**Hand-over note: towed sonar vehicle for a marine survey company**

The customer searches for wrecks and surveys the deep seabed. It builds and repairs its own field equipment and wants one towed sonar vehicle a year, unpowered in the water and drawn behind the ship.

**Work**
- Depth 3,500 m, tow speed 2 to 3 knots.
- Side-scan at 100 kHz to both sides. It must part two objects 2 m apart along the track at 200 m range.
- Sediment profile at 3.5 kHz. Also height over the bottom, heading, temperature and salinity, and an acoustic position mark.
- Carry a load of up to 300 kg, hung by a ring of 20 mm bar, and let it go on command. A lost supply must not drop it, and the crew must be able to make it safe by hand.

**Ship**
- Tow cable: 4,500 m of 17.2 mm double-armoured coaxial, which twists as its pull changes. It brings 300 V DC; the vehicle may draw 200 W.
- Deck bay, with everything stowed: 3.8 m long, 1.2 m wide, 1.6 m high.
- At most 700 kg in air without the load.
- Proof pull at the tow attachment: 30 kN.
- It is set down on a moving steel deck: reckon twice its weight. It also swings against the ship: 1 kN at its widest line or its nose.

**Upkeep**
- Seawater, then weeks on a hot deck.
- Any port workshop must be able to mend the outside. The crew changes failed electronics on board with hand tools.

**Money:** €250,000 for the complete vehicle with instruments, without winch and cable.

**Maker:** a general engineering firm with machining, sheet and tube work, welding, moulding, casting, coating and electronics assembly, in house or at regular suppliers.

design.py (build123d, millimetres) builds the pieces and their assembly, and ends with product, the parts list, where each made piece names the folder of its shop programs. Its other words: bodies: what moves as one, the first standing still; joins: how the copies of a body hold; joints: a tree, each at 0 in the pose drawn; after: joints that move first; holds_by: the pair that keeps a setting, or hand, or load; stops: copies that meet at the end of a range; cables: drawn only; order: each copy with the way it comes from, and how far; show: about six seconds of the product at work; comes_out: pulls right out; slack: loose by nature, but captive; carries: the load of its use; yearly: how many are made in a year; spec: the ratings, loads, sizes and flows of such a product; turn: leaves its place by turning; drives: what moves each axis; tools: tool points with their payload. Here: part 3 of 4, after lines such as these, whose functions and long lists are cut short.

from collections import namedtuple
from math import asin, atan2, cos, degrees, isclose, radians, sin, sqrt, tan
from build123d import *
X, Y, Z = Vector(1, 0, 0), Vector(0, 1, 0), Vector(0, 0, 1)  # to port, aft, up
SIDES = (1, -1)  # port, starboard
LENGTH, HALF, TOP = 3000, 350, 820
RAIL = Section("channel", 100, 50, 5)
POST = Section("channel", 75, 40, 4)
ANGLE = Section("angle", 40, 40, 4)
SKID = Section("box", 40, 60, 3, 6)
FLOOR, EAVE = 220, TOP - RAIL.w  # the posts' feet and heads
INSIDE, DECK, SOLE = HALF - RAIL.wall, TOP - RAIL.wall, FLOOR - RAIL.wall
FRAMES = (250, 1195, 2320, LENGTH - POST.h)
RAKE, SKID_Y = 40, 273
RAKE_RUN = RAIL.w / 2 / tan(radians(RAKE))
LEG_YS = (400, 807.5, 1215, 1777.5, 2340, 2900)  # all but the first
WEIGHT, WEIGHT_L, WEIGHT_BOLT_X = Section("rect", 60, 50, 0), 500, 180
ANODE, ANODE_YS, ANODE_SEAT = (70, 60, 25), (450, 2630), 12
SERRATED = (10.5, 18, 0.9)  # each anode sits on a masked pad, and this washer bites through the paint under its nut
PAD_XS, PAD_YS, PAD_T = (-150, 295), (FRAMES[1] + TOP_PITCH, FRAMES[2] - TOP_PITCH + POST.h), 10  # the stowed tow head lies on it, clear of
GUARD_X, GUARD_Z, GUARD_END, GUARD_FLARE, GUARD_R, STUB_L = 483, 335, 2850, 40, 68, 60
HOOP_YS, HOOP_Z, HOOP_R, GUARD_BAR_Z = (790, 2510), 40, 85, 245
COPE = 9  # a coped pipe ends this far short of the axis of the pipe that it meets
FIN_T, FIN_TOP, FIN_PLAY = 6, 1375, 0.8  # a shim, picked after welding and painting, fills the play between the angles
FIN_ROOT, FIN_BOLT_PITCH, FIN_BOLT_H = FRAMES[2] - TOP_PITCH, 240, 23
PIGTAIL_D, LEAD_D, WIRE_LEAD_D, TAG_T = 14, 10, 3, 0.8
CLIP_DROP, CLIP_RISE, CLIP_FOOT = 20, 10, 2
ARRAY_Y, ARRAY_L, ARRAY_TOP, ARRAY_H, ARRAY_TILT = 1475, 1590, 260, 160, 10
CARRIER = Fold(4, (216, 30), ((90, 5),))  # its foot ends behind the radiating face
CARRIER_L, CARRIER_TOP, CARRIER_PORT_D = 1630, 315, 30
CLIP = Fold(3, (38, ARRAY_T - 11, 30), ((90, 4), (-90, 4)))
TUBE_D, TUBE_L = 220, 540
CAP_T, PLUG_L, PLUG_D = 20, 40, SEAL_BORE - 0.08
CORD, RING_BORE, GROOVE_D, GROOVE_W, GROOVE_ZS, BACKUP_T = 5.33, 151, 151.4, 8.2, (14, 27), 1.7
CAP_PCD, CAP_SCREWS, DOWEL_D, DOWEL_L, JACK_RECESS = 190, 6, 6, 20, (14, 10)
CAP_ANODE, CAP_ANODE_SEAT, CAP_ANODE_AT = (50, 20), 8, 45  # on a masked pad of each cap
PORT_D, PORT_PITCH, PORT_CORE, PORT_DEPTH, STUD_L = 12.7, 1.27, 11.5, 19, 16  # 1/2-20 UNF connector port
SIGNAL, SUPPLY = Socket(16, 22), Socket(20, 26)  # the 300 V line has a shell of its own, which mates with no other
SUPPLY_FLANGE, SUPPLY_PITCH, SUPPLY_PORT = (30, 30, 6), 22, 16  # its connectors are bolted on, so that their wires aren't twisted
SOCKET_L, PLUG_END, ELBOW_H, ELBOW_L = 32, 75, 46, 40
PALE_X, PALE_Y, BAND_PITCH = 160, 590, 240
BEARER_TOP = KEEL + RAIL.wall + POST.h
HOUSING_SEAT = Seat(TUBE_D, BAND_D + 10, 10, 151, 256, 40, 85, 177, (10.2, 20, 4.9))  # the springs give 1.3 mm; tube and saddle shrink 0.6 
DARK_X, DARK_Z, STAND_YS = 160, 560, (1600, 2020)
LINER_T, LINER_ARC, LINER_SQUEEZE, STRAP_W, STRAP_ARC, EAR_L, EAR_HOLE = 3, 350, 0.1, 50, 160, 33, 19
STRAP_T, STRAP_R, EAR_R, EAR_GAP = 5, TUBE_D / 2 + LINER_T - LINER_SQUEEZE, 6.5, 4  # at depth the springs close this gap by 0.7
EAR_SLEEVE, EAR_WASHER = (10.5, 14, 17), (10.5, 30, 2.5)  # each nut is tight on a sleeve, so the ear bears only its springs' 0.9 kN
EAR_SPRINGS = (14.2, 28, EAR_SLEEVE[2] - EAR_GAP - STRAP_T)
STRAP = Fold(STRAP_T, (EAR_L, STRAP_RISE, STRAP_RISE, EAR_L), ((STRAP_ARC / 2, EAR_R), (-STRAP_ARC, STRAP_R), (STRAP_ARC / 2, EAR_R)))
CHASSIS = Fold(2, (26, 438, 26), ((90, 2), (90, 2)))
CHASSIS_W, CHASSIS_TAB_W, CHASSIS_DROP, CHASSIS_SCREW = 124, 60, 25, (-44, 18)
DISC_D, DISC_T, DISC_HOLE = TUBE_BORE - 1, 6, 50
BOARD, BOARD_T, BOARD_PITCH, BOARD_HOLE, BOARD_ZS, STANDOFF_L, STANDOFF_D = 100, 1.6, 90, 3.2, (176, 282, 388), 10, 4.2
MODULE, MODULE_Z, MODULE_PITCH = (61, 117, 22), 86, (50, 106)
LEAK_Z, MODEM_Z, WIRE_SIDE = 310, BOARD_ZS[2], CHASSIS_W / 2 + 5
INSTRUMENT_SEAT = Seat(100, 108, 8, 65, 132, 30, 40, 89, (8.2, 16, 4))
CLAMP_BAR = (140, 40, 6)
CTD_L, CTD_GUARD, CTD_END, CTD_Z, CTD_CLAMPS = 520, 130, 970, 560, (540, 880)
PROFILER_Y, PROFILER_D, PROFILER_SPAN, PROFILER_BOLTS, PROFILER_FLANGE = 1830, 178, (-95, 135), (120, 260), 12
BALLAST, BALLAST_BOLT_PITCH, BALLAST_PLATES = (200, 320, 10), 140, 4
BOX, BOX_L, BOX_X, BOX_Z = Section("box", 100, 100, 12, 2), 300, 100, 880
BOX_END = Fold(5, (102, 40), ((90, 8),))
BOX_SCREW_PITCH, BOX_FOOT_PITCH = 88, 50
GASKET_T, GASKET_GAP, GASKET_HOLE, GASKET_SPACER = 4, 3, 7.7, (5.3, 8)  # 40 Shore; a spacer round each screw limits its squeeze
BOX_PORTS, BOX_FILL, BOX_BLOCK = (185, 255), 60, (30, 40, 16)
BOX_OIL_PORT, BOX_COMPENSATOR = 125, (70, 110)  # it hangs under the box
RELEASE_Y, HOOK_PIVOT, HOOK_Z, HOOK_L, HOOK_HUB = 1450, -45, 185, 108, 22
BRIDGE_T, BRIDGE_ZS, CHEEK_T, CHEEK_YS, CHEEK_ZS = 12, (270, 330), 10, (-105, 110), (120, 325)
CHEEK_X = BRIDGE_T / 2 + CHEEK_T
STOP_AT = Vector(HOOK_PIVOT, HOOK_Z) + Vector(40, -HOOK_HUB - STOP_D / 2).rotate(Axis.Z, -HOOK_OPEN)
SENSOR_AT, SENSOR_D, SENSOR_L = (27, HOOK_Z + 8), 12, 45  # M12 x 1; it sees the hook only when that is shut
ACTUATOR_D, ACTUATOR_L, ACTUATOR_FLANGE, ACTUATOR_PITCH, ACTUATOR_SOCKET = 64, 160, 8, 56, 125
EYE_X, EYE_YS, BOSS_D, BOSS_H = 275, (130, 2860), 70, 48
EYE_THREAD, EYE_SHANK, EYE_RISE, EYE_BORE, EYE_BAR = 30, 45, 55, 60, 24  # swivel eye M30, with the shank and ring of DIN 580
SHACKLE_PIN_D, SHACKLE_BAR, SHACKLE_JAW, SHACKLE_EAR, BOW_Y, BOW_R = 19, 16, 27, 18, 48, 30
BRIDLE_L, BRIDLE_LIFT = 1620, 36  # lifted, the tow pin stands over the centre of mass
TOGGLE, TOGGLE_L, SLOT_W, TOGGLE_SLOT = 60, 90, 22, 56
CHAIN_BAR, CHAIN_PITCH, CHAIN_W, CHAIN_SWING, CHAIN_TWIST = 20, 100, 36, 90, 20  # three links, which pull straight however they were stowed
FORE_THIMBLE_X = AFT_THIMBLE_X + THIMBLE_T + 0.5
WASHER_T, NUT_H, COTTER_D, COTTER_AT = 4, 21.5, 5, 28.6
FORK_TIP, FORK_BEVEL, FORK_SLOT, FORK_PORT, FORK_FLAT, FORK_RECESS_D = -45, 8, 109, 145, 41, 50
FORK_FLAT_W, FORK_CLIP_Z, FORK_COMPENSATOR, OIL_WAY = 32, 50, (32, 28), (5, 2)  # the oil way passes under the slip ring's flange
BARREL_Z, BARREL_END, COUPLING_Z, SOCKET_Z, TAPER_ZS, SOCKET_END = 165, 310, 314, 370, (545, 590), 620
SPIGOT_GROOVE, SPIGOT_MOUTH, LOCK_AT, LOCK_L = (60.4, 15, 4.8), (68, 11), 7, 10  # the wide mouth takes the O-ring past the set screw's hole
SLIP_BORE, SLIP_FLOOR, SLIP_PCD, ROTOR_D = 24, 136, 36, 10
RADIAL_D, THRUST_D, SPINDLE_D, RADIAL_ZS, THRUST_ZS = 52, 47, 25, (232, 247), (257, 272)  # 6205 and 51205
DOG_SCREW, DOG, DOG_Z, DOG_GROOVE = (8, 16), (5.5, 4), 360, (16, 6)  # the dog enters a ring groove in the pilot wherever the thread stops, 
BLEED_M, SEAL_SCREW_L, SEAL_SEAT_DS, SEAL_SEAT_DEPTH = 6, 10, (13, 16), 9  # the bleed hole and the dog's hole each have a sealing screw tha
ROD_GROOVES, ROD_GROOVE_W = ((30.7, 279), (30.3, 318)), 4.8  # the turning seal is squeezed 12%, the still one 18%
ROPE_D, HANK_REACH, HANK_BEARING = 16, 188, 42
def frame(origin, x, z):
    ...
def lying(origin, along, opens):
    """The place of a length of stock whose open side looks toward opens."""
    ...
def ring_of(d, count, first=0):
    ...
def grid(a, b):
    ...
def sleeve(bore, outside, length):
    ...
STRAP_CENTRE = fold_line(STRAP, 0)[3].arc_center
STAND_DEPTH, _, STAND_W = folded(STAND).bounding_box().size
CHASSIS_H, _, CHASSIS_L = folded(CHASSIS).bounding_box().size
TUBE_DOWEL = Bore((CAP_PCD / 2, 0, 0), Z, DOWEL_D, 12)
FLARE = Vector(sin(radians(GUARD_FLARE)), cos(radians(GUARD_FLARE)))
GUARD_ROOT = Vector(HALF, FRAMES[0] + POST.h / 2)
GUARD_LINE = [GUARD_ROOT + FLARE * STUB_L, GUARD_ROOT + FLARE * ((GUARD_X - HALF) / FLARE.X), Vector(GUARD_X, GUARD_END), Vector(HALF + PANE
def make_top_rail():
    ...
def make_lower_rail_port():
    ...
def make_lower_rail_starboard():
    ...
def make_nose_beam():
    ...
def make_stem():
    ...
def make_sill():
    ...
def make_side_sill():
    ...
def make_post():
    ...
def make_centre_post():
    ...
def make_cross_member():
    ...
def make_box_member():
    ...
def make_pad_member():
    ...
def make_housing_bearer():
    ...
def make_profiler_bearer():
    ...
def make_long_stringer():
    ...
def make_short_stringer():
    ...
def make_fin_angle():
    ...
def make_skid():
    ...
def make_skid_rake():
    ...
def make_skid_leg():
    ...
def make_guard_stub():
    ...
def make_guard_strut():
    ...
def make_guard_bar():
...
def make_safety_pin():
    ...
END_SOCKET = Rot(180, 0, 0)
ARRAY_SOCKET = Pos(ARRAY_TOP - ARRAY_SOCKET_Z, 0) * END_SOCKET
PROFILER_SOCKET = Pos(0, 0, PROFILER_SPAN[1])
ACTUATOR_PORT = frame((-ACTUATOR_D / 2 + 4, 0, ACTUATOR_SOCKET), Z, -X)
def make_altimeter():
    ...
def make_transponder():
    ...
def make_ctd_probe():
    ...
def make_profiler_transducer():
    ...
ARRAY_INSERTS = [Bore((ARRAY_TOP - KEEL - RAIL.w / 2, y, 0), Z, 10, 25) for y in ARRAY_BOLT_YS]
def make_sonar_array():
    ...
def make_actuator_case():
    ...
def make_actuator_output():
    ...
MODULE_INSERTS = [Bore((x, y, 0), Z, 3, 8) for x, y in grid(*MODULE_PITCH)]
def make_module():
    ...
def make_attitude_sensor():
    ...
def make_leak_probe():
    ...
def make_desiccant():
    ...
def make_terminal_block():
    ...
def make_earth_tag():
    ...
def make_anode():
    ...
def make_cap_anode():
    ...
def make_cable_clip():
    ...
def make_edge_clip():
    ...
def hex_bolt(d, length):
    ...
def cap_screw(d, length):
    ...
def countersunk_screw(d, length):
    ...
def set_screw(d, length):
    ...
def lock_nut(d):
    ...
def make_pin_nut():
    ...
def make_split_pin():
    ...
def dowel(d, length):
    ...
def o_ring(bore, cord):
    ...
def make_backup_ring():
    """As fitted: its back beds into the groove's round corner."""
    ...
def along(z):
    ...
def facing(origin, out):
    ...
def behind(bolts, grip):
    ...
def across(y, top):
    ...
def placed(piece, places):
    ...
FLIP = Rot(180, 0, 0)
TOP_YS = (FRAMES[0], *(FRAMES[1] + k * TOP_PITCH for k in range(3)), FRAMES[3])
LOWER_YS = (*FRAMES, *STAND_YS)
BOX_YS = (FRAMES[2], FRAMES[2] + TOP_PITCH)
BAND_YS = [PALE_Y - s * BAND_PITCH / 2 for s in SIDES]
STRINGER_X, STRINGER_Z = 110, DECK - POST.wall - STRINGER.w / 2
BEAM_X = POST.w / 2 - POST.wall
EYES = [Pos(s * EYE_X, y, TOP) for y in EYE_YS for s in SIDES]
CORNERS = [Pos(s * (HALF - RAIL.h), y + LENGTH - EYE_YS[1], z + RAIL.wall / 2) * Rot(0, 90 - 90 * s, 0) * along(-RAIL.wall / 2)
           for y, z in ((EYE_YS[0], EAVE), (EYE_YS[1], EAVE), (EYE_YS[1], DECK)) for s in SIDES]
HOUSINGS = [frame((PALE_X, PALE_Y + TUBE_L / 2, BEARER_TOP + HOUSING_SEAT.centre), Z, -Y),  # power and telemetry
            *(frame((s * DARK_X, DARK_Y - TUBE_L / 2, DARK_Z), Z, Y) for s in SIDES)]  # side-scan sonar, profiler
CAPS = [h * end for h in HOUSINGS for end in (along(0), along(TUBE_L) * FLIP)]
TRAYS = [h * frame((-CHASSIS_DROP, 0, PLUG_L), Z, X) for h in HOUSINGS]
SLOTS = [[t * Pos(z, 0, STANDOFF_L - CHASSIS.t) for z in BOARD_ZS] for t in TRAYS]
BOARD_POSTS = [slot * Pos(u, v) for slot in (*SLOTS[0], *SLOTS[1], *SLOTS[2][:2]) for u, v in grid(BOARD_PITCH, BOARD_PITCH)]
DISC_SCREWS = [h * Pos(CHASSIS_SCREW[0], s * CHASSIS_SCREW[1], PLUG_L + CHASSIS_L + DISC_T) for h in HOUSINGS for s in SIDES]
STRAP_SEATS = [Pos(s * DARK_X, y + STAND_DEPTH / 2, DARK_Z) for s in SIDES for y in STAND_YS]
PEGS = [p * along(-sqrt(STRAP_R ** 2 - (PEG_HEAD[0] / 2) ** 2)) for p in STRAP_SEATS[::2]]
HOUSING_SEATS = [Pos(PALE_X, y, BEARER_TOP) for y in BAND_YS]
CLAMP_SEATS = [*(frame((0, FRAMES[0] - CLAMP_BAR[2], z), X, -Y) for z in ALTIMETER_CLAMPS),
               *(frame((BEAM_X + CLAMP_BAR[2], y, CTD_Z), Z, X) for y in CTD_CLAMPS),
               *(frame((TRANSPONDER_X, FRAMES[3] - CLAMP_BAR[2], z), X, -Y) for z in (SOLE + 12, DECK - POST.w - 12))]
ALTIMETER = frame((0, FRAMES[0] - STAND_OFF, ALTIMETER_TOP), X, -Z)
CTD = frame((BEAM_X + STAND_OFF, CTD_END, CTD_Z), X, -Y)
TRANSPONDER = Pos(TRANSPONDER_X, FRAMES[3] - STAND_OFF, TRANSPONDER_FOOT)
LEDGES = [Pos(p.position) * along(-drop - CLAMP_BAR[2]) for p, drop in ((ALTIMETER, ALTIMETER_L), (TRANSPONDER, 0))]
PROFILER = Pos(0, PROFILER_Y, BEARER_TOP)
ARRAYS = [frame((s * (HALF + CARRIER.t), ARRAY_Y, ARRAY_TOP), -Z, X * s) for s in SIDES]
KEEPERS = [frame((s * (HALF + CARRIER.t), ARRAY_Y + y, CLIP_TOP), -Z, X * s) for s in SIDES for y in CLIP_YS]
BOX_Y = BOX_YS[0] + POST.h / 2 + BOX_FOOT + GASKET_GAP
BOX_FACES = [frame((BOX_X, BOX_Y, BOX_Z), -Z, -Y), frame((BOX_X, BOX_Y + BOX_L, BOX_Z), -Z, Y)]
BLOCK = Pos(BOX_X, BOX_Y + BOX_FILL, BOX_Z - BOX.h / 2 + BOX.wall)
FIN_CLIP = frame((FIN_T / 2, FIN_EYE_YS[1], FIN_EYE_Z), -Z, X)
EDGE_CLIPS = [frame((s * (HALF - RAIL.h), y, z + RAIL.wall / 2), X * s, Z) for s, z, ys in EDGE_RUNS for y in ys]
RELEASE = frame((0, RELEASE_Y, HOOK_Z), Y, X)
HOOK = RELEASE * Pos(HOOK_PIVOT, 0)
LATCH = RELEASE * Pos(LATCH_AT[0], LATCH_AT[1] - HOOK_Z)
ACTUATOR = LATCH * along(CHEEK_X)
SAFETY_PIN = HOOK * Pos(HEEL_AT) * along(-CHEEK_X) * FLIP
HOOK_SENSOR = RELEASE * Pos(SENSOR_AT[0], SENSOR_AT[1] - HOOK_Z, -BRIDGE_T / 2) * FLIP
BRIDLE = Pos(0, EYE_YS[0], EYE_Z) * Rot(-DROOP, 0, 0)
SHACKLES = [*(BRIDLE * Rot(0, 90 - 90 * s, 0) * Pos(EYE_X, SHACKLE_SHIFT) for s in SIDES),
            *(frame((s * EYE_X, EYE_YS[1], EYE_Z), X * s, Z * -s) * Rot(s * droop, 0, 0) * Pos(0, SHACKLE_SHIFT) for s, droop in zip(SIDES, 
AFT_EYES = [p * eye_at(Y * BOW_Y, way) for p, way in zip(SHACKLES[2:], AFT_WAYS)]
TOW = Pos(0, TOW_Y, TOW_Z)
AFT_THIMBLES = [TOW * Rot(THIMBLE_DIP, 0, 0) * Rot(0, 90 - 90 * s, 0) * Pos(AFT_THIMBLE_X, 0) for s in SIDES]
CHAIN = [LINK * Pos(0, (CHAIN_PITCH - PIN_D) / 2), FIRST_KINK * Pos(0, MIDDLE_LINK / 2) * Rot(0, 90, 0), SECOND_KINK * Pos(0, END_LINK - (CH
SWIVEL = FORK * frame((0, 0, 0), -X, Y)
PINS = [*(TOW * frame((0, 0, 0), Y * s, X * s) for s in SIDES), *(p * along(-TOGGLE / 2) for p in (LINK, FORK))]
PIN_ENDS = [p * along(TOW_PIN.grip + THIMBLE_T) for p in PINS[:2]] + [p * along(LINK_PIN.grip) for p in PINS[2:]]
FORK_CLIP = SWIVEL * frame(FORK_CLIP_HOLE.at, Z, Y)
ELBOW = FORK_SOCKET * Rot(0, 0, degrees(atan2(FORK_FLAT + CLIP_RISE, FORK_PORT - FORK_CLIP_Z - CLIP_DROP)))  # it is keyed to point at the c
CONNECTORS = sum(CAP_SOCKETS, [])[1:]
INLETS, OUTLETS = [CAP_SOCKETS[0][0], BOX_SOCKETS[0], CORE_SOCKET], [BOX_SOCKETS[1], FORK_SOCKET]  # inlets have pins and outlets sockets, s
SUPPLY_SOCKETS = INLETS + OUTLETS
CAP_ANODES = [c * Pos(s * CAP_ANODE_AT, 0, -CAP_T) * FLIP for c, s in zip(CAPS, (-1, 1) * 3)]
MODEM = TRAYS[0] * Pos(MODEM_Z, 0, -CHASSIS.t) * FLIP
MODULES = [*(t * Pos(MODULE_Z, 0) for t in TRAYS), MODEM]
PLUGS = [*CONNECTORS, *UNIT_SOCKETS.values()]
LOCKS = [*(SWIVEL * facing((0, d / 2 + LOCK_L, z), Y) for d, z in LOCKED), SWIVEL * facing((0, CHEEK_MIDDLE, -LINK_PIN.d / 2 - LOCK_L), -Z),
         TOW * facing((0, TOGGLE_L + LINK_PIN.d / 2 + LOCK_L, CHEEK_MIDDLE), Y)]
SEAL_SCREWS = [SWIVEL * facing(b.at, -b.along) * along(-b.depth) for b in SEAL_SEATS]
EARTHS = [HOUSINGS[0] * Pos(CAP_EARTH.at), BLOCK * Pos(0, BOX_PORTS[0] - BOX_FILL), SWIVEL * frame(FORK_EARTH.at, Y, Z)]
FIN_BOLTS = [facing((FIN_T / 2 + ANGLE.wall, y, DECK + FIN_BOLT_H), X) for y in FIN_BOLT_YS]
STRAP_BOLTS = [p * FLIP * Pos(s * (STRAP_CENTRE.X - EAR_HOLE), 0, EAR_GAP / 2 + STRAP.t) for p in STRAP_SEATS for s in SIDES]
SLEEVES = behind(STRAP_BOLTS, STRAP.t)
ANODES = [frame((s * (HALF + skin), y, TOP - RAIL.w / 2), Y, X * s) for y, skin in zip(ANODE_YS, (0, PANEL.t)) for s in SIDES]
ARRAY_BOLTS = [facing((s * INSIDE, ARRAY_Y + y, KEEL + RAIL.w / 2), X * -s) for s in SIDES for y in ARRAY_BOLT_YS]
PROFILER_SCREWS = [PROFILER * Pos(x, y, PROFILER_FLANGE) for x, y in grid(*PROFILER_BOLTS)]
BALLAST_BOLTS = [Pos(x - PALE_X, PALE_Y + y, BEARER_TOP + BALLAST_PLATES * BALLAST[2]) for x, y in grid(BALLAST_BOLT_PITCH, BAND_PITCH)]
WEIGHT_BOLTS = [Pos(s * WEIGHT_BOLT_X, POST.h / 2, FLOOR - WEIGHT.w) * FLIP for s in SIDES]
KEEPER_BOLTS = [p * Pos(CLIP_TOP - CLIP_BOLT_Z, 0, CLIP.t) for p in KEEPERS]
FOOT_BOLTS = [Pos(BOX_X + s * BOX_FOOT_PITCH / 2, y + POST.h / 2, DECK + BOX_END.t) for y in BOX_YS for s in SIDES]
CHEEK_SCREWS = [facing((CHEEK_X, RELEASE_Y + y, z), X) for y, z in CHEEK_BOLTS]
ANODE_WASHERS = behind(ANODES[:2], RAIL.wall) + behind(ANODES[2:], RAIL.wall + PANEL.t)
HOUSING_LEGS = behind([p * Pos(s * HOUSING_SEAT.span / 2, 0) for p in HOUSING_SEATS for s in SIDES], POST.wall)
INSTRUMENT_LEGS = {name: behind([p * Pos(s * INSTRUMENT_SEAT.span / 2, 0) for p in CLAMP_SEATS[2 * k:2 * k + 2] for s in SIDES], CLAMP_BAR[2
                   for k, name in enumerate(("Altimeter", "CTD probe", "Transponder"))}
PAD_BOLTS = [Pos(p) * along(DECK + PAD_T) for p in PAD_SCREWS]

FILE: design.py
FASTENERS = {  # by what they hold
    "Bolt M10x30": {"fin": FIN_BOLTS, "arrays": ARRAY_BOLTS, "profiler": PROFILER_SCREWS},
    "Bolt M10x35": {"anodes": [p * along(ANODE_SEAT) for p in ANODES]},
    "Bolt M10x40": {"straps": STRAP_BOLTS},
    "Bolt M10x60": {"ballast": BALLAST_BOLTS},
    "Bolt M10x80": {"weight": WEIGHT_BOLTS},
    "Bolt M8x20": {"keepers": KEEPER_BOLTS, "box": FOOT_BOLTS, "clip": [FIN_CLIP * along(CLIP_FOOT)], "fork clip": [FORK_CLIP * along(CLIP_FOOT)]},
    "Bolt M12x50": {"cheeks": CHEEK_SCREWS},
    "Countersunk screw M8x25": {"pad": PAD_BOLTS},
    "Serrated washer": {"anodes": ANODE_WASHERS},
    "Disc springs M10": {"power housing": HOUSING_LEGS},
    "Disc springs M8": INSTRUMENT_LEGS,
    "Ear sleeve": {"straps": SLEEVES},
    "Ear springs": {"straps": [p * along(EAR_GAP + STRAP.t) for p in SLEEVES]},
    "Ear washer": {"straps": [p * along(EAR_SLEEVE[2]) for p in SLEEVES]},
    "Lock nut M10": {"fin": behind(FIN_BOLTS, FIN_T + FIN_PLAY + 2 * ANGLE.wall), "profiler": behind(PROFILER_SCREWS, PROFILER_FLANGE + POST.wall),
                     "straps": [p * along(EAR_SLEEVE[2] + EAR_WASHER[2]) for p in SLEEVES], "anodes": [p * along(SERRATED[2]) for p in ANODE_WASHERS],
                     "ballast": behind(BALLAST_BOLTS, BALLAST_PLATES * BALLAST[2] + POST.wall), "weight": behind(WEIGHT_BOLTS, WEIGHT.w + POST.wall),
                     "power housing": [p * along(HOUSING_SEAT.springs[2]) for p in HOUSING_LEGS]},
    "Lock nut M8": {"keepers": behind(KEEPER_BOLTS, CLIP.t + CARRIER.t), "box": behind(FOOT_BOLTS, BOX_END.t + POST.wall), "clip": behind([FIN_CLIP], FIN_T),
                    "pad": behind(PAD_BOLTS, PAD_T + POST.wall),
                    **{name: [p * along(INSTRUMENT_SEAT.springs[2]) for p in legs] for name, legs in INSTRUMENT_LEGS.items()}},
    "Lock nut M12": {"cheeks": behind(CHEEK_SCREWS, 2 * CHEEK_X), "hook": behind([HOOK], CHEEK_X + 2.5)},
}


def fitted(name):
    return sum(FASTENERS[name].values(), [])


if __name__ == "__main__":
    assembly = Compound(children=[
        *placed(make_top_rail(), [lying((s * HALF, 0, TOP - RAIL.w / 2), Y, X * -s) for s in SIDES]),  # Top rail
        lying((HALF, RAKE_RUN, FLOOR - RAIL.w / 2), Y, -X) * make_lower_rail_port(),  # Lower rail port-1
        lying((-HALF, RAKE_RUN, FLOOR - RAIL.w / 2), Y, X) * make_lower_rail_starboard(),  # Lower rail starboard-1
        lying((-HALF, 0, TOP - RAIL.w / 2), X, Y) * make_nose_beam(),  # Nose beam-1
        Pos(0, 0, FLOOR + POST.w) * make_stem(),  # Stem-1
        lying((POST.w - HALF, 0, FLOOR + POST.w / 2), X, Y) * make_sill(),  # Sill-1
        lying((HALF - POST.wall, POST.wall, FLOOR + POST.w), Y, -X) * make_side_sill(),  # Side sill-1
        lying((POST.wall - HALF, POST.wall, FLOOR + POST.w), Y, -Z) * make_side_sill(),  # Side sill-2
        *placed(make_post(), [Pos(s * (HALF - POST.w / 2), y, FLOOR) for s in SIDES for y in (0, *FRAMES)]),  # Post
        *placed(make_centre_post(), [Pos(0, y, SOLE) for y in FRAMES[:2]]),  # Centre post
        *placed(make_cross_member(), [across(y, SOLE) for y in LOWER_YS] + [across(y, DECK) for y in (*FRAMES[:2], FRAMES[3])]),  # Cross member
        *placed(make_pad_member(), [across(y, DECK) for y in TOP_YS[2:4]]),  # Pad member
        *placed(make_box_member(), [across(y, DECK) for y in BOX_YS]),  # Box member
        *placed(make_housing_bearer(), [lying((-INSIDE, y, BEARER_TOP), X, -Z) for y in BAND_YS]),  # Housing bearer
        *placed(make_profiler_bearer(), [lying((-INSIDE, PROFILER_Y + s * PROFILER_BOLTS[1] / 2, BEARER_TOP), X, -Z) for s in SIDES]),  # Profiler bearer
        *placed(make_long_stringer(), [lying((s * STRINGER_X, FRAMES[0] + POST.wall, STRINGER_Z), Y, X * -s) for s in SIDES]),  # Long stringer
        lying((BEAM_X, FRAMES[0] + POST.wall, CTD_Z), Y, -X) * make_long_stringer(),  # Long stringer-3
        *placed(make_short_stringer(), [lying((s * STRINGER_X, y + POST.wall, STRINGER_Z), Y, X * -s) for y in TOP_YS[1:4] for s in SIDES]),  # Short stringer
        lying((FIN_T / 2, LENGTH, DECK), -Y, Z) * make_fin_angle(),  # Fin angle-1
        lying((-FIN_T / 2 - FIN_PLAY, FIN_ROOT, DECK), Y, Z) * make_fin_angle(),  # Fin angle-2
        *placed(make_skid(), [lying((s * (HALF - SKID.w / 2), SKID_Y, SKID.h / 2), Y, Z) for s in SIDES]),  # Skid
        *placed(make_skid_rake(), [lying((s * (HALF - SKID.w / 2), SKID_Y, SKID.h / 2), -Y, Z) * Rot(-RAKE, 0, 0) for s in SIDES]),  # Skid rake
        *placed(make_skid_leg(), [lying((s * HALF, y, SKID.h), Z, X * -s) for s in SIDES for y in LEG_YS]),  # Skid leg
        *placed(make_guard_stub(), [along(GUARD_Z) * Rot(0, 90 - 90 * s, 0) * lying(GUARD_ROOT, FLARE, Z) for s in SIDES]),  # Guard stub
        *placed(make_guard_rail(), [along(GUARD_Z) * Rot(0, 90 - 90 * s, 0) * Pos(GUARD_LINE[0]) for s in SIDES]),  # Guard rail
        *placed(make_guard_strut(), [lying((s * HALF, y + POST.h / 2, GUARD_Z), X * s, Z) for s in SIDES for y in FRAMES[1:3]]),  # Guard strut
        *placed(make_guard_hoop(), [frame((s * HALF, y, HOOP_Z), X * s, Y * -s) for s in SIDES for y in HOOP_YS]),  # Guard hoop
        *placed(make_guard_bar(), [frame((s * GUARD_X, HOOP_YS[0] + COPE, GUARD_BAR_Z), Z, Y) for s in SIDES]),  # Guard bar
        Pos(0, RAIL.h, DECK) * make_deck_plate(),  # Deck plate-1
        *placed(make_corner_plate(), CORNERS),  # Corner plate
        *placed(make_eye_boss(), EYES),  # Eye boss
        frame((HALF, FRAMES[2], SKID.h), Y, X) * make_tail_panel_port(),  # Tail panel port-1
        frame((-HALF, FRAMES[2], SKID.h), Y, -X) * make_tail_panel_starboard(),  # Tail panel starboard-1
        *placed(make_stand(), [frame((s * DARK_X + STAND_W / 2, y + STAND_DEPTH, SOLE), -Y, -X) for s in SIDES for y in STAND_YS]),  # Stand
        *placed(make_cradle(), [p * FLIP * Pos(-STRAP_CENTRE) for p in STRAP_SEATS]),  # Cradle
        *placed(make_clamp_bar(), [p * along(-CLAMP_BAR[2]) for p in CLAMP_SEATS]),  # Clamp bar
        *placed(make_ledge(), LEDGES),  # Ledge
        RELEASE * along(-BRIDGE_T / 2) * make_release_bridge(),  # Release bridge-1

        frame((-FIN_T / 2, FIN_ROOT, DECK), Y, X) * make_fin(),  # Fin-1
        frame((-FIN_T / 2 - FIN_PLAY, FIN_ROOT, DECK), Y, X) * make_fin_shim(),  # Fin shim-1
        along(DECK) * make_chafe_pad(),  # Chafe pad-1
        *placed(make_cable_clip(), [FIN_CLIP, FORK_CLIP]),  # Cable clip
        *placed(make_edge_clip(), EDGE_CLIPS),  # Edge clip
        lying((-WEIGHT_L / 2, WEIGHT.h / 2, FLOOR - WEIGHT.w / 2), X, Y) * make_nose_weight(),  # Nose weight-1
        *placed(make_ballast_plate(), [Pos(-PALE_X, PALE_Y, BEARER_TOP + k * BALLAST[2]) for k in range(BALLAST_PLATES)]),  # Ballast plate
        *placed(make_anode(), ANODES),  # Anode
        EYES[0] * along(ROPE_D) * Rot(0, 0, -HANK_BEARING) * make_rope_hank(),  # Rope hank port-1
        EYES[1] * along(ROPE_D) * Rot(0, 0, 180 + HANK_BEARING) * make_rope_hank(),  # Rope hank starboard-1

        frame((HALF, ARRAY_Y, CARRIER_TOP), -Z, X) * make_array_carrier_port(),  # Array carrier port-1
        frame((-HALF, ARRAY_Y, CARRIER_TOP), -Z, -X) * make_array_carrier_starboard(),  # Array carrier starboard-1
        *placed(make_sonar_array(), ARRAYS),  # Sonar array
        *placed(make_array_keeper(), KEEPERS),  # Array keeper
        ALTIMETER * make_altimeter(),  # Altimeter-1
        CTD * make_ctd_probe(),  # CTD probe-1
        TRANSPONDER * make_transponder(),  # Transponder-1
        PROFILER * make_profiler_transducer(),  # Profiler transducer-1
        *placed(make_instrument_saddle(), CLAMP_SEATS),  # Instrument saddle
        *placed(make_instrument_u_bolt(), [p * along(INSTRUMENT_SEAT.centre) for p in CLAMP_SEATS]),  # Instrument U-bolt

        HOUSINGS[0] * make_power_housing_tube(),  # Power housing tube-1
        *placed(make_sonar_housing_tube(), HOUSINGS[1:]),  # Sonar housing tube
        CAPS[0] * make_power_cap(),  # Power cap-1
        *placed(make_sonar_cap(), CAPS[2::2]),  # Sonar cap
        CAPS[1] * make_blind_cap(),  # Power blind cap-1
        *placed(make_blind_cap(), CAPS[3::2]),  # Sonar blind cap
        *placed(o_ring(RING_BORE, CORD), [c * along(z + (GROOVE_W - BACKUP_T) / 2) for c in CAPS for z in GROOVE_ZS]),  # Cap O-ring
        *placed(make_backup_ring(), [c * along(z + GROOVE_W - BACKUP_T) for c in CAPS for z in GROOVE_ZS]),  # Backup ring
        *placed(cap_screw(8, 35), [c * Pos(x, y, -CAP_T) * FLIP for c in CAPS for x, y in ring_of(CAP_PCD, CAP_SCREWS, 30)]),  # Cap screw
        *placed(make_cap_anode(), CAP_ANODES),  # Cap anode
        *placed(cap_screw(8, 20), [p * along(CAP_ANODE_SEAT) for p in CAP_ANODES]),  # Anode screw
        *placed(dowel(DOWEL_D, DOWEL_L), [h * Pos(CAP_PCD / 2, 0, TUBE_DOWEL.depth - DOWEL_L) for h in HOUSINGS]),  # Cap dowel
        *placed(make_chassis(), [h * Pos(-CHASSIS_DROP - CHASSIS_H, 0, PLUG_L) for h in HOUSINGS]),  # Chassis
        *placed(cap_screw(5, 12), [h * Pos(CHASSIS_SCREW[0], s * CHASSIS_SCREW[1], PLUG_L + CHASSIS.t) for h in HOUSINGS for s in SIDES]),  # Chassis screw
        *placed(make_end_disc(), [h * along(PLUG_L + CHASSIS_L) for h in HOUSINGS]),  # End disc
        *placed(cap_screw(5, 16), DISC_SCREWS),  # Disc screw
        *placed(lock_nut(5), behind(DISC_SCREWS, DISC_T + CHASSIS.t)),  # Disc nut
        *placed(sleeve(3, STANDOFF_D, STANDOFF_L), [p * along(-STANDOFF_L) for p in BOARD_POSTS]),  # Standoff
        *placed(cap_screw(3, 8), [p * along(BOARD_T) for p in BOARD_POSTS]),  # Board screw
        SLOTS[0][0] * make_power_board(),  # Power board-1
        *placed(make_control_board(), [slots[1] for slots in SLOTS]),  # Control board
        *placed(make_sonar_board(), SLOTS[1][::2]),  # Sonar board
        SLOTS[2][0] * make_profiler_board(),  # Profiler board-1
        SLOTS[0][2] * make_attitude_sensor(),  # Attitude sensor-1
        MODULES[0] * make_module(),  # Converter-1
        *placed(make_module(), MODULES[1:3]),  # Capacitor bank
        MODEM * make_module(),  # Modem-1
        *placed(cap_screw(3, 8), [p * Pos(u, v, -CHASSIS.t) * FLIP for p in MODULES for u, v in grid(*MODULE_PITCH)]),  # Module screw
        *placed(make_leak_probe(), [t * Pos(LEAK_Z, 0, -CHASSIS.t) * FLIP for t in TRAYS]),  # Leak probe
        *placed(make_desiccant(), [t * Pos(BOARD_ZS[0] + 20, 0, -CHASSIS.t) * FLIP for t in TRAYS]),  # Desiccant
        *placed(make_port_plug(), [c * along(-CAP_T) * FLIP for c in CAPS[1::2]]),  # Port plug
        *placed(make_housing_saddle(), HOUSING_SEATS),  # Housing saddle
        *placed(dowel(DOWEL_D, DOWEL_L), [p * Pos(SADDLE_DOWEL.at) * FLIP for p in HOUSING_SEATS]),  # Saddle dowel
        *placed(make_housing_u_bolt(), [p * along(HOUSING_SEAT.centre) for p in HOUSING_SEATS]),  # Housing U-bolt
        *placed(make_strap(), [p * Pos(-STRAP_CENTRE) for p in STRAP_SEATS]),  # Strap
        *placed(make_liner(), [p * frame((0, 0, 0), Z, Y) * Rot(0, 0, -LINER_ARC / 2) for p in STRAP_SEATS]),  # Liner
        *placed(make_stop_peg(), PEGS),  # Stop peg

        lying((BOX_X, BOX_Y, BOX_Z), Y, Z) * make_junction_box(),  # Junction box-1
        *placed(make_box_gasket(), [p * along((GASKET_GAP - GASKET_T) / 2) for p in BOX_FACES]),  # Box gasket
        *placed(make_box_end(), [p * Pos(-BOX.h / 2, 0, GASKET_GAP) for p in BOX_FACES]),  # Box end
        *placed(sleeve(*GASKET_SPACER, GASKET_GAP), [p * Pos(u, v) for p in BOX_FACES for u, v in grid(BOX_SCREW_PITCH, BOX_SCREW_PITCH)]),  # Box spacer
        *placed(cap_screw(5, 16), [p * Pos(u, v, GASKET_GAP + BOX_END.t) for p in BOX_FACES for u, v in grid(BOX_SCREW_PITCH, BOX_SCREW_PITCH)]),  # Box screw
        BLOCK * make_terminal_block(),  # Terminal block-1
        BLOCK * along(4) * cap_screw(4, 10),  # Screw M4-1
        *placed(make_earth_tag(), EARTHS),  # Earth tag
        *placed(cap_screw(4, 6), [p * along(TAG_T) for p in EARTHS]),  # Earth screw
        Pos(BOX_X, BOX_Y + BOX_FILL, BOX_Z + BOX.h / 2) * make_port_plug(),  # Port plug-4
        Pos(BOX_X, BOX_Y + BOX_OIL_PORT, BOX_Z - BOX.h / 2) * FLIP * compensator(*BOX_COMPENSATOR),  # Box compensator-1
        *placed(make_connector(), CONNECTORS),  # Connector
        *placed(cable_plug(SIGNAL), PLUGS),  # Plug
        *placed(make_supply_connector(), INLETS),  # Supply connector
        *placed(make_supply_connector(), OUTLETS),  # Supply outlet
        *placed(cap_screw(4, 12), [p * Pos(u, v, SUPPLY_FLANGE[2]) for p in SUPPLY_SOCKETS for u, v in grid(SUPPLY_PITCH, SUPPLY_PITCH)]),  # Flange screw
        *placed(cable_plug(SUPPLY), INLETS),  # Supply plug
        OUTLETS[0] * cable_plug(SUPPLY),  # Trunk plug-1

        *placed(make_release_cheek(), [RELEASE * along(z) for z in (BRIDGE_T / 2, -CHEEK_X)]),  # Release cheek
        *placed(make_release_bush(), [LATCH * along(BRIDGE_T / 2), LATCH * along(-CHEEK_X)]),  # Release bush
        HOOK * along(-CHEEK_T / 2) * make_release_hook(),  # Release hook-1
        HOOK * along(CHEEK_X) * FLIP * make_hook_pin(),  # Hook pin-1
        HOOK * along(-CHEEK_X) * FLIP * sleeve(13, 24, 2.5),  # Washer M12-1
        RELEASE * Pos(STOP_AT.X, STOP_AT.Y - HOOK_Z) * make_stop_pin(),  # Stop pin-1
        LATCH * along(-CHEEK_X) * make_latch(),  # Latch-1
        SAFETY_PIN * make_safety_pin(),  # Safety pin-1
        HOOK_SENSOR * make_hook_sensor(),  # Hook sensor-1
        ACTUATOR * make_actuator_case(),  # Actuator case-1
        ACTUATOR * make_actuator_output(),  # Actuator output-1
        *placed(cap_screw(6, 16), [ACTUATOR * Pos(u, v, ACTUATOR_FLANGE) for u, v in grid(ACTUATOR_PITCH, ACTUATOR_PITCH)]),  # Actuator screw

        *placed(make_eye_bolt(), [p * along(BOSS_H) for p in EYES]),  # Eye bolt
        *placed(make_eye_ring(), [p * along(BOSS_H) for p in EYES]),  # Eye ring
        *placed(make_shackle(), SHACKLES),  # Shackle
        *placed(make_shackle_pin(), SHACKLES),  # Shackle pin
        *placed(make_fore_leg(), [BRIDLE * Rot(0, 90 - 90 * s, 0) * Pos(FORE_THIMBLE_X, BRIDLE_L) for s in SIDES]),  # Fore leg
        *placed(make_aft_thimble(), AFT_THIMBLES),  # Aft leg thimble
        *placed(make_wire_eye(), AFT_EYES),  # Aft leg eye
        PINS[0] * make_tow_pin(),  # Tow pin-1
        *placed(make_link_pin(), PINS[2:]),  # Link pin
        *placed(sleeve(25, 44, WASHER_T), PIN_ENDS),  # Washer M24
        *placed(make_pin_nut(), [p * along(WASHER_T) for p in PIN_ENDS]),  # Nut M24
        *placed(make_split_pin(), [p * along(COTTER_AT) for p in PIN_ENDS]),  # Split pin
        TOW * make_toggle(),  # Toggle-1
        *placed(make_chain_link(), CHAIN[::2]),  # Chain end link
        CHAIN[1] * make_chain_link(),  # Chain middle link-1
        *placed(make_toggle_bush(), [TOW * facing(X * (s * TOGGLE / 2), X * -s) for s in SIDES]),  # Toggle bush
        SWIVEL * make_swivel_fork(),  # Swivel fork-1
        SWIVEL * make_swivel_barrel(),  # Swivel barrel-1
        SWIVEL * make_swivel_bush(),  # Swivel bush-1
        SWIVEL * make_swivel_spindle(),  # Swivel spindle-1
        SWIVEL * along(FORK_END + 0.1) * make_bearing_spacer(),  # Bearing spacer-1
        SWIVEL * make_swivel_coupling(),  # Swivel coupling-1
        SWIVEL * make_cable_socket(),  # Cable socket-1
        SWIVEL * make_armour_cone(),  # Armour cone-1
        SWIVEL * make_tow_cable_end(),  # Tow cable end-1
        SWIVEL * make_bend_restrictor(),  # Bend restrictor-1
        SWIVEL * along(RADIAL_ZS[0]) * sleeve(SPINDLE_D, 33.6, 15),  # Radial bearing inner-1
        SWIVEL * along(RADIAL_ZS[0]) * sleeve(34, RADIAL_D, 15),  # Radial bearing outer-1
        SWIVEL * along(THRUST_ZS[0]) * sleeve(SPINDLE_D, THRUST_D, 7.48),  # Thrust bearing shaft ring-1
        SWIVEL * along(THRUST_ZS[1]) * FLIP * sleeve(SPINDLE_D + 2, THRUST_D, 7.48),  # Thrust bearing housing ring-1
        SWIVEL * along(BARREL_Z + SPIGOT_GROOVE[1] + SPIGOT_GROOVE[2] / 2) * o_ring(60, 3.53),  # Spigot O-ring-1
        *placed(o_ring(24, 3.53), [SWIVEL * along(z + ROD_GROOVE_W / 2) for _, z in ROD_GROOVES]),  # Spindle O-ring
        *placed(set_screw(6, LOCK_L), LOCKS),  # Set screw
        SWIVEL * facing((DOG_GROOVE[0] / 2 + DOG_SCREW[1], 0, DOG_Z), X) * make_dog_screw(),  # Dog screw-1
        SEAL_SCREWS[0] * cap_screw(BLEED_M, SEAL_SCREW_L),  # Bleed screw-1
        SEAL_SCREWS[1] * cap_screw(DOG_SCREW[0], SEAL_SCREW_L),  # Seal screw-1
        SWIVEL * along(FORK_END) * make_slip_ring_stator(),  # Slip ring stator-1
        SWIVEL * along(FORK_END) * make_slip_ring_rotor(),  # Slip ring rotor-1

        *placed(cap_screw(4, 10), [SWIVEL * Pos(x, y, FORK_END + 3) for x, y in ring_of(SLIP_PCD, 3)]),  # Screw M4
        SWIVEL * facing((-FORK_FLAT, 0, FORK_PORT), -X) * compensator(*FORK_COMPENSATOR),  # Compensator-1
        ELBOW * make_elbow_plug(),  # Elbow plug-1

        *placed(hex_bolt(8, 20), fitted("Bolt M8x20")),  # Bolt M8x20
        *placed(hex_bolt(10, 30), fitted("Bolt M10x30")),  # Bolt M10x30
        *placed(hex_bolt(10, 35), fitted("Bolt M10x35")),  # Bolt M10x35
        *placed(hex_bolt(10, 40), fitted("Bolt M10x40")),  # Bolt M10x40
        *placed(hex_bolt(10, 60), fitted("Bolt M10x60")),  # Bolt M10x60
        *placed(hex_bolt(10, 80), fitted("Bolt M10x80")),  # Bolt M10x80
        *placed(hex_bolt(12, 50), fitted("Bolt M12x50")),  # Bolt M12x50
        *placed(countersunk_screw(8, 25), fitted("Countersunk screw M8x25")),  # Countersunk screw M8x25
        *placed(sleeve(*SERRATED), fitted("Serrated washer")),  # Serrated washer
        *placed(sleeve(*HOUSING_SEAT.springs), fitted("Disc springs M10")),  # Disc springs M10
        *placed(sleeve(*INSTRUMENT_SEAT.springs), fitted("Disc springs M8")),  # Disc springs M8
        *placed(sleeve(*EAR_SLEEVE), fitted("Ear sleeve")),  # Ear sleeve
        *placed(sleeve(*EAR_SPRINGS), fitted("Ear springs")),  # Ear springs
        *placed(sleeve(*EAR_WASHER), fitted("Ear washer")),  # Ear washer
        *placed(lock_nut(8), fitted("Lock nut M8")),  # Lock nut M8
        *placed(lock_nut(10), fitted("Lock nut M10")),  # Lock nut M10
        *placed(lock_nut(12), fitted("Lock nut M12")),  # Lock nut M12
    ])


# The list of pieces
STEEL, STAINLESS, ALLOY, SHEET_ALLOY, BRONZE = "mild steel S235", "stainless steel 316", "aluminium 6061-T6", "aluminium 5052-H32", "phosphor bronze"
YELLOW, CREAM, DARK = "#f5bd14 paint", "#f0dc96 paint", "#26262a paint"


def made(material, finish, *names):
    return {n: {"folder": n.lower().replace(" ", "_").replace("-", "_"), "material": material, "finish": finish} for n in names}


def unit(name, material, finish, grams, threads=()):
    return {"bought": name, "material": material, "finish": finish, "grams": grams, **({"threads": list(threads)} if threads else {})}


def point(place, *offset):
    return (place * Pos(*offset)).position


def heading(place, way=Z):
    return point(place, way) - place.position


def thread(male, d, pitch, z0, z1, place=Location()):
    return {"male": male, "d": d, "pitch": pitch, "from": point(place, Z * z0), "to": point(place, Z * z1)}


def sleeve_thread(place=Location(), male=True, socket=SIGNAL):
    return thread(male, socket.d, 1.5, 11 if male else 14, SOCKET_L, place)


def inserts(bores, pitch):
    return [thread(False, b.d, pitch, 0, b.depth, Pos(b.at)) for b in bores]


def u_threads(seat, pitch):
    return [thread(True, seat.rod, pitch, -seat.leg, 40 - seat.leg, Pos(s * seat.span / 2, 0)) for s in SIDES]


PORT_THREAD = thread(True, PORT_D, PORT_PITCH, 0, -STUD_L)
PIN_CONTACTS, SOCKET_CONTACTS = "male, 3 pin contacts", "female, 3 shrouded socket contacts"
ACTUATOR_NAME = "subsea rotary actuator 24 V 30 W, oil-filled worm gear motor with end switches and position potentiometer, 12 N m"
SLIP_RING_NAME = "capsule slip ring with hexagon shaft and plug-in leads, 3 ways, 600 V 5 A, for use in oil"
EYE_NAME = "swivel lifting eye M30, stainless, turns under load, 3 t in every direction"
SHACKLE_NAME = "bow shackle 16 mm with screw pin, 3.25 t"
CHAIN_NAME = f"long-link chain {CHAIN_BAR} x {CHAIN_PITCH}, three links, stainless"
PIECES = {
    **made(STEEL, YELLOW, "Top rail", "Lower rail port", "Lower rail starboard", "Nose beam", "Stem", "Sill", "Side sill", "Post", "Centre post", "Cross member",
           "Pad member", "Box member", "Housing bearer", "Profiler bearer", "Long stringer", "Short stringer", "Fin angle", "Skid", "Skid rake", "Skid leg", "Guard stub",
           "Guard rail", "Guard strut", "Guard hoop", "Guard bar", "Deck plate", "Corner plate", "Eye boss", "Tail panel port", "Tail panel starboard",
           "Stand", "Cradle", "Clamp bar", "Ledge", "Release bridge"),
    **made(STEEL, DARK, "Nose weight", "Ballast plate"),
    **made(SHEET_ALLOY, YELLOW, "Fin", "Array carrier port", "Array carrier starboard", "Box end"),
    **made(SHEET_ALLOY, "aluminium", "Chassis", "Fin shim"),
    **made(ALLOY, YELLOW, "Junction box"),
    **made(ALLOY, CREAM, "Power housing tube", "Power cap"),
    **made(ALLOY, DARK, "Sonar housing tube", "Sonar cap"),
    **{f"{kind} blind cap": made(ALLOY, finish, "blind cap")["blind cap"] for kind, finish in (("Power", CREAM), ("Sonar", DARK))},
    **made(STAINLESS, "stainless steel", "Array keeper", "Strap", "Release cheek", "Hook pin", "Stop pin", "Latch", "Tow pin", "Link pin",
           "Toggle", "Swivel fork", "Swivel barrel", "Swivel spindle", "Bearing spacer", "Swivel coupling", "Cable socket", "Armour cone"),
    **made(BRONZE, "bronze", "Release hook", "Release bush", "Toggle bush", "Swivel bush"),
    **made("HDPE", "black plastic", "Housing saddle", "Instrument saddle", "Chafe pad"),
    **made("acetal (POM)", "black plastic", "End disc", "Stop peg"),
    **made("rubber NBR", "black rubber", "Box gasket"),
    **made("rubber CR", "black rubber", "Liner"),
    **made("FR4", "green plastic", "Power board", "Control board", "Sonar board", "Profiler board"),
    "Sonar array": unit("side-scan sonar transducer array 100 kHz, potted, 1590 long", "polyurethane", "#241c18 plastic", 19000, [*inserts(ARRAY_INSERTS, 1.5), sleeve_thread(ARRAY_SOCKET)]),
    "Profiler transducer": unit("sub-bottom transducer 3.5 kHz", "aluminium", DARK, 13000, [sleeve_thread(PROFILER_SOCKET)]),
    "Altimeter": unit("acoustic altimeter sensor 12 V 2 W, 300 m range", "aluminium", "#55564c paint", 3500, [sleeve_thread(END_SOCKET)]),
    "CTD probe": unit("CTD sensor 12 V 2 W, 0 to 6300 m", "aluminium", DARK, 8000, [sleeve_thread(END_SOCKET)]),
    "Transponder": unit("acoustic transponder 13 kHz, self-powered", "aluminium", DARK, 9500, [sleeve_thread(END_SOCKET)]),
    "Actuator case": unit(ACTUATOR_NAME, "aluminium", DARK, 1800, [sleeve_thread(ACTUATOR_PORT)]),
    "Actuator output": unit(ACTUATOR_NAME, STAINLESS, "stainless steel", 50),
    "Attitude sensor": unit("north-seeking fibre-optic gyrocompass, heading, roll and pitch sensor, 24 V 8 W, RS-232", "aluminium", "grey paint", 750),
    "Converter": unit("isolated DC/DC converter 300 V to 24 V 200 W, constant-current limit, starts into 2200 uF, with input fuse and line coupler", "aluminium", "black plastic", 330, inserts(MODULE_INSERTS, 0.5)),
    "Capacitor bank": unit("flat-pack capacitor module 22000 uF 50 V", "aluminium", "aluminium", 260, inserts(MODULE_INSERTS, 0.5)),
    "Modem": unit("SHDSL modem module for coaxial cable, 2.3 Mbit/s both ways, 12 V 3 W, serial port", "aluminium", "grey paint", 160, inserts(MODULE_INSERTS, 0.5)),
    "Hook sensor": unit("inductive proximity sensor M12, 12 V, for all metals, 500 bar, with lock nut", STAINLESS, "stainless steel", 40, [thread(True, SENSOR_D, 1, 0, CHEEK_T)]),
    "Safety pin": unit("ball-lock pin 8 x 35 with ring, stainless", STAINLESS, "stainless steel", 35),
    "Leak probe": unit("leak sensor 3.3 V, self-adhesive", "ABS", "white plastic", 12),
    "Desiccant": unit("silica gel pack 100 g, self-adhesive", "card", "white plastic", 100),
    "Terminal block": unit("lever terminal block, 3 poles, 600 V 20 A", "PA6", "grey plastic", 30),
    # Each low-voltage service has its own pin count: transducers 2, trigger 3, instruments 4, 24 V and bus 6, release 8
    "Connector": unit("keyed wet-mate bulkhead connector 1/2-20 UNF, 300 V 5 A, with face seal", STAINLESS, "stainless steel", 60, [PORT_THREAD, sleeve_thread()]),
    "Plug": unit("keyed wet-mate cable plug 300 V 5 A with locking sleeve", "acetal (POM)", "black plastic", 30, [sleeve_thread(male=False)]),
    **{name: unit(f"keyed wet-mate flange connector, {contacts}, 600 V 10 A, with face seal and plug-in tail", STAINLESS, "stainless steel", 110, [sleeve_thread(socket=SUPPLY)])
       for name, contacts in (("Supply connector", PIN_CONTACTS), ("Supply outlet", SOCKET_CONTACTS))},
    **{name: unit(f"keyed wet-mate moulded plug, {contacts}, 600 V 10 A, with locking sleeve", "acetal (POM)", "black plastic", 40, [sleeve_thread(male=False, socket=SUPPLY)])
       for name, contacts in (("Supply plug", SOCKET_CONTACTS), ("Trunk plug", PIN_CONTACTS))},
    "Elbow plug": unit(f"keyed wet-mate elbow plug, {PIN_CONTACTS}, 600 V 10 A, with locking sleeve", "acetal (POM)", "black plastic", 45, [sleeve_thread(male=False, socket=SUPPLY)]),
    "Port plug": unit("hexagon blanking screw 1/2-20 UNF with face seal", STAINLESS, "stainless steel", 27, [PORT_THREAD]),
    "Slip ring stator": unit(SLIP_RING_NAME, "aluminium", "black plastic", 35),
    "Slip ring rotor": unit(SLIP_RING_NAME, "acetal (POM)", "black plastic", 8),
    "Compensator": unit("spring-loaded oil compensator 12 ml, 0.7 bar, 1/2-20 UNF, with fill valve and face seal", STAINLESS, "stainless steel", 110, [PORT_THREAD]),
    "Box compensator": unit("spring-loaded oil compensator 200 ml, 0.7 bar, 1/2-20 UNF, with fill valve and face seal", "acetal (POM)", "black plastic", 550, [PORT_THREAD]),
    "Bleed screw": unit("sealing screw M6 x 10 with O-ring, A4", STAINLESS, "stainless steel", 5, [thread(True, BLEED_M, 1, 0, -SEAL_SCREW_L)]),
    "Seal screw": unit("sealing screw M8 x 10 with O-ring, A4", STAINLESS, "stainless steel", 11, [thread(True, DOG_SCREW[0], 1.25, 0, -SEAL_SCREW_L)]),
    "Dog screw": unit("set screw with dog point ISO 4028 M8 x 16, A4", STAINLESS, "stainless steel", 5, [thread(True, DOG_SCREW[0], 1.25, 0, DOG[1] - DOG_SCREW[1])]),
    "Earth tag": unit("ring terminal M4 for 1.5 mm2", "copper", "tin", 0.4),
    "Box spacer": unit("spacer ring 5.3 x 8 x 3, A4", STAINLESS, "stainless steel", 0.7),
    "Chain end link": unit(CHAIN_NAME, STAINLESS, "stainless steel", 760),
    "Chain middle link": unit(CHAIN_NAME, STAINLESS, "stainless steel", 760),
    "Tow cable end": unit("double-armoured coaxial tow cable 17.2 mm, its armour potted in resin", "steel", "zinc steel", 480),
    "Bend restrictor": unit("bend restrictor for 17.2 mm cable", "rubber", "grey rubber", 120),
    "Eye bolt": unit(EYE_NAME, STAINLESS, "stainless steel", 620, [thread(True, EYE_THREAD, 3.5, 0, -EYE_SHANK)]),
    "Eye ring": unit(EYE_NAME, STAINLESS, "stainless steel", 920),
    "Shackle": unit(SHACKLE_NAME, STAINLESS, "stainless steel", 480, [thread(False, SHACKLE_PIN_D, 2.54, SHACKLE_JAW / 2, SHACKLE_HALF, Rot(0, -90, 0))]),
    "Shackle pin": unit(SHACKLE_NAME, STAINLESS, "stainless steel", 210, [thread(True, SHACKLE_PIN_D, 2.54, SHACKLE_JAW / 2, SHACKLE_HALF, Rot(0, -90, 0))]),
    "Fore leg": unit("wire rope sling 14 mm x 1.55 m, solid thimble and swaged eye", STAINLESS, "zinc steel", 2400),
    "Aft leg thimble": unit("solid thimble with swaged ferrule for 14 mm wire rope", STAINLESS, "zinc steel", 850),
    "Aft leg eye": unit("swaged thimble eye for 14 mm wire rope", STAINLESS, "zinc steel", 650),
    "Rope hank port": unit("tag line, hemp rope 16 mm x 12 m, tan", "hemp rope", "#6b5f50 fabric", 1700),
    "Rope hank starboard": unit("tag line, hemp rope 16 mm x 12 m, blue", "hemp rope", "#1c2440 fabric", 1700),
    "Housing U-bolt": unit("U-bolt pipe clamp JIS 200A M10, A4, nylon-coated", STAINLESS, "black plastic", 440, u_threads(HOUSING_SEAT, 1.5)),
    "Instrument U-bolt": unit("U-bolt pipe clamp DN90 M8, A4, nylon-coated", STAINLESS, "grey plastic", 135, u_threads(INSTRUMENT_SEAT, 1.25)),
    "Anode": unit("bolt-on zinc anode 70 x 60 x 25", "zinc", "zinc", 580),
    "Cap anode": unit("bolt-on zinc disc anode 50 x 20", "zinc", "zinc", 260),
    "Serrated washer": unit("serrated washer DIN 6798 A 10.5, A4", STAINLESS, "stainless steel", 1.2),
    "Disc springs M10": unit("stack of four disc springs DIN 2093 A 20, stainless, 6.2 high when free, 1.5 kN as fitted", STAINLESS, "stainless steel", 8),
    "Disc springs M8": unit("stack of four disc springs DIN 2093 A 16, stainless, 5 high when free, 1 kN as fitted", STAINLESS, "stainless steel", 4),
    "Ear sleeve": unit("spacer sleeve 10.5 x 14 x 17, A4", STAINLESS, "stainless steel", 9),
    "Ear springs": unit("stack of six disc springs DIN 2093 B 28, stainless, 10.8 high when free, 0.9 kN as fitted, 1.3 kN flat", STAINLESS, "stainless steel", 22),
    "Ear washer": unit("large washer ISO 7093 M10, A4", STAINLESS, "stainless steel", 12),
    "Cable clip": unit("rubber-lined P-clip that grips 14 mm, A4", STAINLESS, "black rubber", 20),
    "Edge clip": unit("spring edge clip for a 5 mm flange, with cable tie, A4", STAINLESS, "black plastic", 9),
    "Backup ring": unit("backup ring 151.4 x 160 x 1.7, NBR 90 Shore", "rubber NBR", "black rubber", 4),
    "Split pin": {**unit("split pin ISO 1234 5 x 40, A4", STAINLESS, "stainless steel", 8), "set": True},
    "Thrust bearing shaft ring": unit("thrust ball bearing 51205", "bearing steel 100Cr6", "steel", 55),
    "Thrust bearing housing ring": unit("thrust ball bearing 51205", "bearing steel 100Cr6", "steel", 55),
    **{name: {"bought": size} for name, size in {
        "Radial bearing inner": "BEARING 6205", "Radial bearing outer": "BEARING 6205", "Standoff": f"STANDOFF M3x{STANDOFF_L}"}.items()},
    **{name: {"bought": size, "material": "rubber NBR"} for name, size in {
        "Cap O-ring": f"ORING {RING_BORE}x{CORD}", "Spigot O-ring": "ORING 60x3.53", "Spindle O-ring": "ORING 24x3.53"}.items()},
    **{name: {"bought": size, "material": STAINLESS, "finish": "stainless steel"} for name, size in {
        "Cap screw": "ISO4762 M8x35", "Anode screw": "ISO4762 M8x20", "Flange screw": "ISO4762 M4x12", "Countersunk screw M8x25": "ISO10642 M8x25",
        "Chassis screw": "ISO4762 M5x12", "Disc screw": "ISO4762 M5x16", "Disc nut": "ISO7040 M5", "Board screw": "ISO4762 M3x8",
        "Module screw": "ISO4762 M3x8", "Box screw": "ISO4762 M5x16", "Earth screw": "ISO4762 M4x6", "Screw M4": "ISO4762 M4x10", "Actuator screw": "ISO4762 M6x16", "Set screw": f"ISO4026 M6x{LOCK_L}",
        **dict.fromkeys(("Cap dowel", "Saddle dowel"), f"ISO2338 {DOWEL_D}x{DOWEL_L}"), "Washer M12": "ISO7089 M12", "Washer M24": "ISO7089 M24", "Nut M24": "ISO4032 M24",
        **{n: n.replace("Bolt", "ISO4017").replace("Lock nut", "ISO7040") for n in FASTENERS if n.startswith(("Bolt", "Lock nut"))}}.items()},
}


def named(piece, *numbers):
    return [f"{piece}-{n}" for n in numbers]


def batch(piece, count, k=0):
    """The k-th run of count copies."""
    return named(piece, *range(k * count + 1, (k + 1) * count + 1))


def joined(how, firsts, seconds):
    return [[a, b, how] for a in firsts for b in seconds]


def paired(how, firsts, seconds):
    return [[a, b, how] for a, b in zip(firsts, seconds)]


LOWER_RAIL_COPIES, PANEL_COPIES = ["Lower rail port-1", "Lower rail starboard-1"], ["Tail panel port-1", "Tail panel starboard-1"]
RUNGS = batch("Cross member", 6) + batch("Housing bearer", 2) + batch("Profiler bearer", 2)
TOP_RUNGS = [*named("Cross member", 7, 8), *batch("Pad member", 2), *batch("Box member", 2), "Cross member-9"]
STRINGERS = [batch("Long stringer", 2), *(batch("Short stringer", 2, k) for k in range(3))]
TUBES = ["Power housing tube-1", *batch("Sonar housing tube", 2)]
LIDS = ["Power cap-1", *batch("Sonar cap", 2)]
BLIND_LIDS = ["Power blind cap-1", *batch("Sonar blind cap", 2)]
SUPPLY_COPIES = batch("Supply connector", len(INLETS)) + batch("Supply outlet", len(OUTLETS))
LINKS = ["Chain end link-1", "Chain middle link-1", "Chain end link-2"]


def side_welds(k):
    """MAG fillet and butt welds of one side of the cage."""
    n, posts, hoops, struts = k + 1, batch("Post", 5, k), batch("Guard hoop", 2, k), batch("Guard strut", 2, k)
    rail, panel = LOWER_RAIL_COPIES[k], PANEL_COPIES[k]
    return [*joined("weld", posts, [rail, f"Top rail-{n}"]), *joined("weld", [f"Side sill-{n}"], posts[:2]), ["Sill-1", posts[0], "weld"],
            *joined("weld", [*batch("Skid leg", len(LEG_YS), k), f"Skid rake-{n}"], [rail, f"Skid-{n}"]),
            *joined("weld", [panel], [*posts[3:], rail, f"Top rail-{n}"]),
            *joined("weld", [f"Guard rail-{n}"], [f"Guard stub-{n}", panel, *hoops, *struts]), *paired("weld", [f"Guard stub-{n}", *struts], posts[1:]),
            *joined("weld", hoops, [f"Skid-{n}", f"Guard bar-{n}"]),
            *paired("weld", named("Corner plate", n, n + 2, n + 4, n + 4), [*named("Eye boss", n, n + 2, n + 2), TOP_RUNGS[-1]]),
            *paired("weld", named("Corner plate", n, n, n + 2), ["Nose beam-1", posts[1], posts[-1]]),
            *joined("weld", named("Eye boss", n, n + 2) + named("Corner plate", n, n + 2, n + 4) + ["Deck plate-1", "Nose beam-1"], [f"Top rail-{n}"])]


JOINS = [  # Screws, set screws and eye bolts in tapped holes are set with removable threadlocker, which no join names
    *joined("weld", RUNGS, LOWER_RAIL_COPIES), *joined("weld", TOP_RUNGS, batch("Top rail", 2)), *side_welds(0), *side_welds(1),
    *(j for k, pair in enumerate(STRINGERS) for j in joined("weld", pair, TOP_RUNGS[k:k + 2])),
    *joined("weld", ["Stem-1"], ["Sill-1", "Nose beam-1"]), *joined("weld", ["Deck plate-1"], ["Nose beam-1", TOP_RUNGS[0], *batch("Eye boss", 2)]),
    *paired("weld", batch("Centre post", 2) * 3, RUNGS[:2] + TOP_RUNGS[:2] + ["Long stringer-3"] * 2), *joined("weld", batch("Fin angle", 2), TOP_RUNGS[3:]),
    *paired("weld", batch("Stand", 4) * 2, named("Cross member", 5, 6, 5, 6) + batch("Cradle", 4)), *joined("weld", ["Release bridge-1"], named("Cross member", 2, 5)),
    *paired("weld", batch("Clamp bar", 6), ["Centre post-1"] * 2 + ["Long stringer-3"] * 2 + named("Cross member", 4, 9)),
    *paired("weld", batch("Ledge", 2), ["Centre post-1", "Cross member-4"]),
    *paired("glue", batch("Liner", 4), named("Sonar housing tube", 1, 1, 2, 2)),
    *joined("clamp", batch("Housing U-bolt", 2), TUBES[:1]),
    *paired("clamp", batch("Instrument U-bolt", 6), ["Altimeter-1"] * 2 + ["CTD probe-1"] * 2 + ["Transponder-1"] * 2),
    *([f"Edge clip-{n}", "Top rail-1" if p.position.X > 0 else LOWER_RAIL_COPIES[1], "clamp"] for n, p in enumerate(EDGE_CLIPS, 1)),
    *paired("press", batch("Cap dowel", 3) + batch("Saddle dowel", 2), TUBES + batch("Housing saddle", 2)),
    *([f"Standoff-{n + 1}", f"Chassis-{n // 12 + 1}", "press"] for n in range(len(BOARD_POSTS))),  # they clinch into the sheet
    *paired("glue", batch("Leak probe", 3) + batch("Desiccant", 3), batch("Chassis", 3) * 2),  # by their own adhesive pads
    *paired("press", batch("Release bush", 2), batch("Release cheek", 2)),
    *joined("press", batch("Toggle bush", 2), ["Toggle-1"]), ["Swivel bush-1", "Swivel barrel-1", "press"],
    *joined("press", ["Radial bearing inner-1", "Thrust bearing shaft ring-1"], ["Swivel spindle-1"]),
    ["Bend restrictor-1", "Cable socket-1", "glue"],
    ["Tow cable end-1", "Armour cone-1", "glue"],  # the splayed wires are cast in resin, which wedges in the cone
    *paired("linked", batch("Fore leg", 2), batch("Shackle", 2)),
    *paired("tie", ["Rope hank port-1", "Rope hank starboard-1"], batch("Eye boss", 2)),
]


# Order of assembly
def put(copies, way=None, travel=60):
    step = {"put": [copies] if isinstance(copies, str) else copies}
    return step if way is None else {**step, "from": way, "travel": travel}


def steer(copies, *moves):
    return {**put(copies), "path": list(moves)}


def group(name, *steps):
    return {"group": name, "steps": list(steps)}


def fasten(what, bolts=(), nuts=(), room=0):
    """The bolts that hold a thing, then their washers and nuts; bolts and nuts: their further way out of the cage."""
    steps = []
    for name, uses in FASTENERS.items():
        travel, ways = max(room, int(name.partition("x")[2] or 23) + 2), {}
        for n, (use, place) in enumerate(((u, p) for u, places in uses.items() for p in places), 1):
            if use == what:
                ways.setdefault(tuple(round(v) for v in heading(place)), []).append(f"{name}-{n}")
        steps += [steer(copies, Vector(way) * travel, *(bolts if "x" in name else nuts)) for way, copies in ways.items()]
    return steps


def supply_steps(n):
    out = heading(SUPPLY_SOCKETS[n - 1])
    return [put(SUPPLY_COPIES[n - 1], out, 50), put(batch("Flange screw", 4, n - 1), out, 50)]


def anode_steps(n):
    out = heading(CAP_ANODES[n - 1])
    return [put(f"Cap anode-{n}", out, 30), put(f"Anode screw-{n}", out, 35)]


def housing_steps(k, module, boards, connectors):
    n, inward = k + 1, heading(HOUSINGS[k])
    posts = range(12 * k + 1, 12 * k + 4 * len(boards) + 1)
    return [
        group(f"chassis {n}", put(f"Chassis-{n}"), put(named("Standoff", *posts), -Z, 15), put(module, Z), put(batch("Module screw", 4, k), -Z, 15),
              put(LIDS[k], -inward), put(batch("Chassis screw", 2, k), inward, 15), put(named("Connector", *connectors), -inward, 20),
              *([] if k else [*supply_steps(1), put("Earth tag-1", inward, 15), put("Earth screw-1", inward, 15), put("Modem-1", -Z), put(batch("Module screw", 4, 3), Z, 15)]),
              put(batch("Backup ring", 2, 2 * k), inward, 500), put(batch("Cap O-ring", 2, 2 * k), inward, 500),
              put(f"End disc-{n}", inward), put(batch("Disc screw", 2, k), inward, 25), put(batch("Disc nut", 2, k), -inward, 15),
              put(boards, Z), put(named("Board screw", *posts), Z, 15), put([f"Leak probe-{n}", f"Desiccant-{n}"], -Z)),
        group(f"blind end {n}", put(BLIND_LIDS[k]), put(batch("Backup ring", 2, 2 * k + 1), -inward), put(batch("Cap O-ring", 2, 2 * k + 1), -inward)),
        group(f"housing {n}", put(TUBES[k]), put(f"Cap dowel-{n}", -inward, 20), put(f"@chassis {n}", -inward, TUBE_L), put(batch("Cap screw", 6, 2 * k), -inward, 40),
              put(f"@blind end {n}", inward), put(batch("Cap screw", 6, 2 * k + 1), inward, 40), put(f"Port plug-{n}", inward, 20),
              *([{"put": batch("Liner", 2, k - 1), "in_place": "wound"}] if k else [])),
    ]
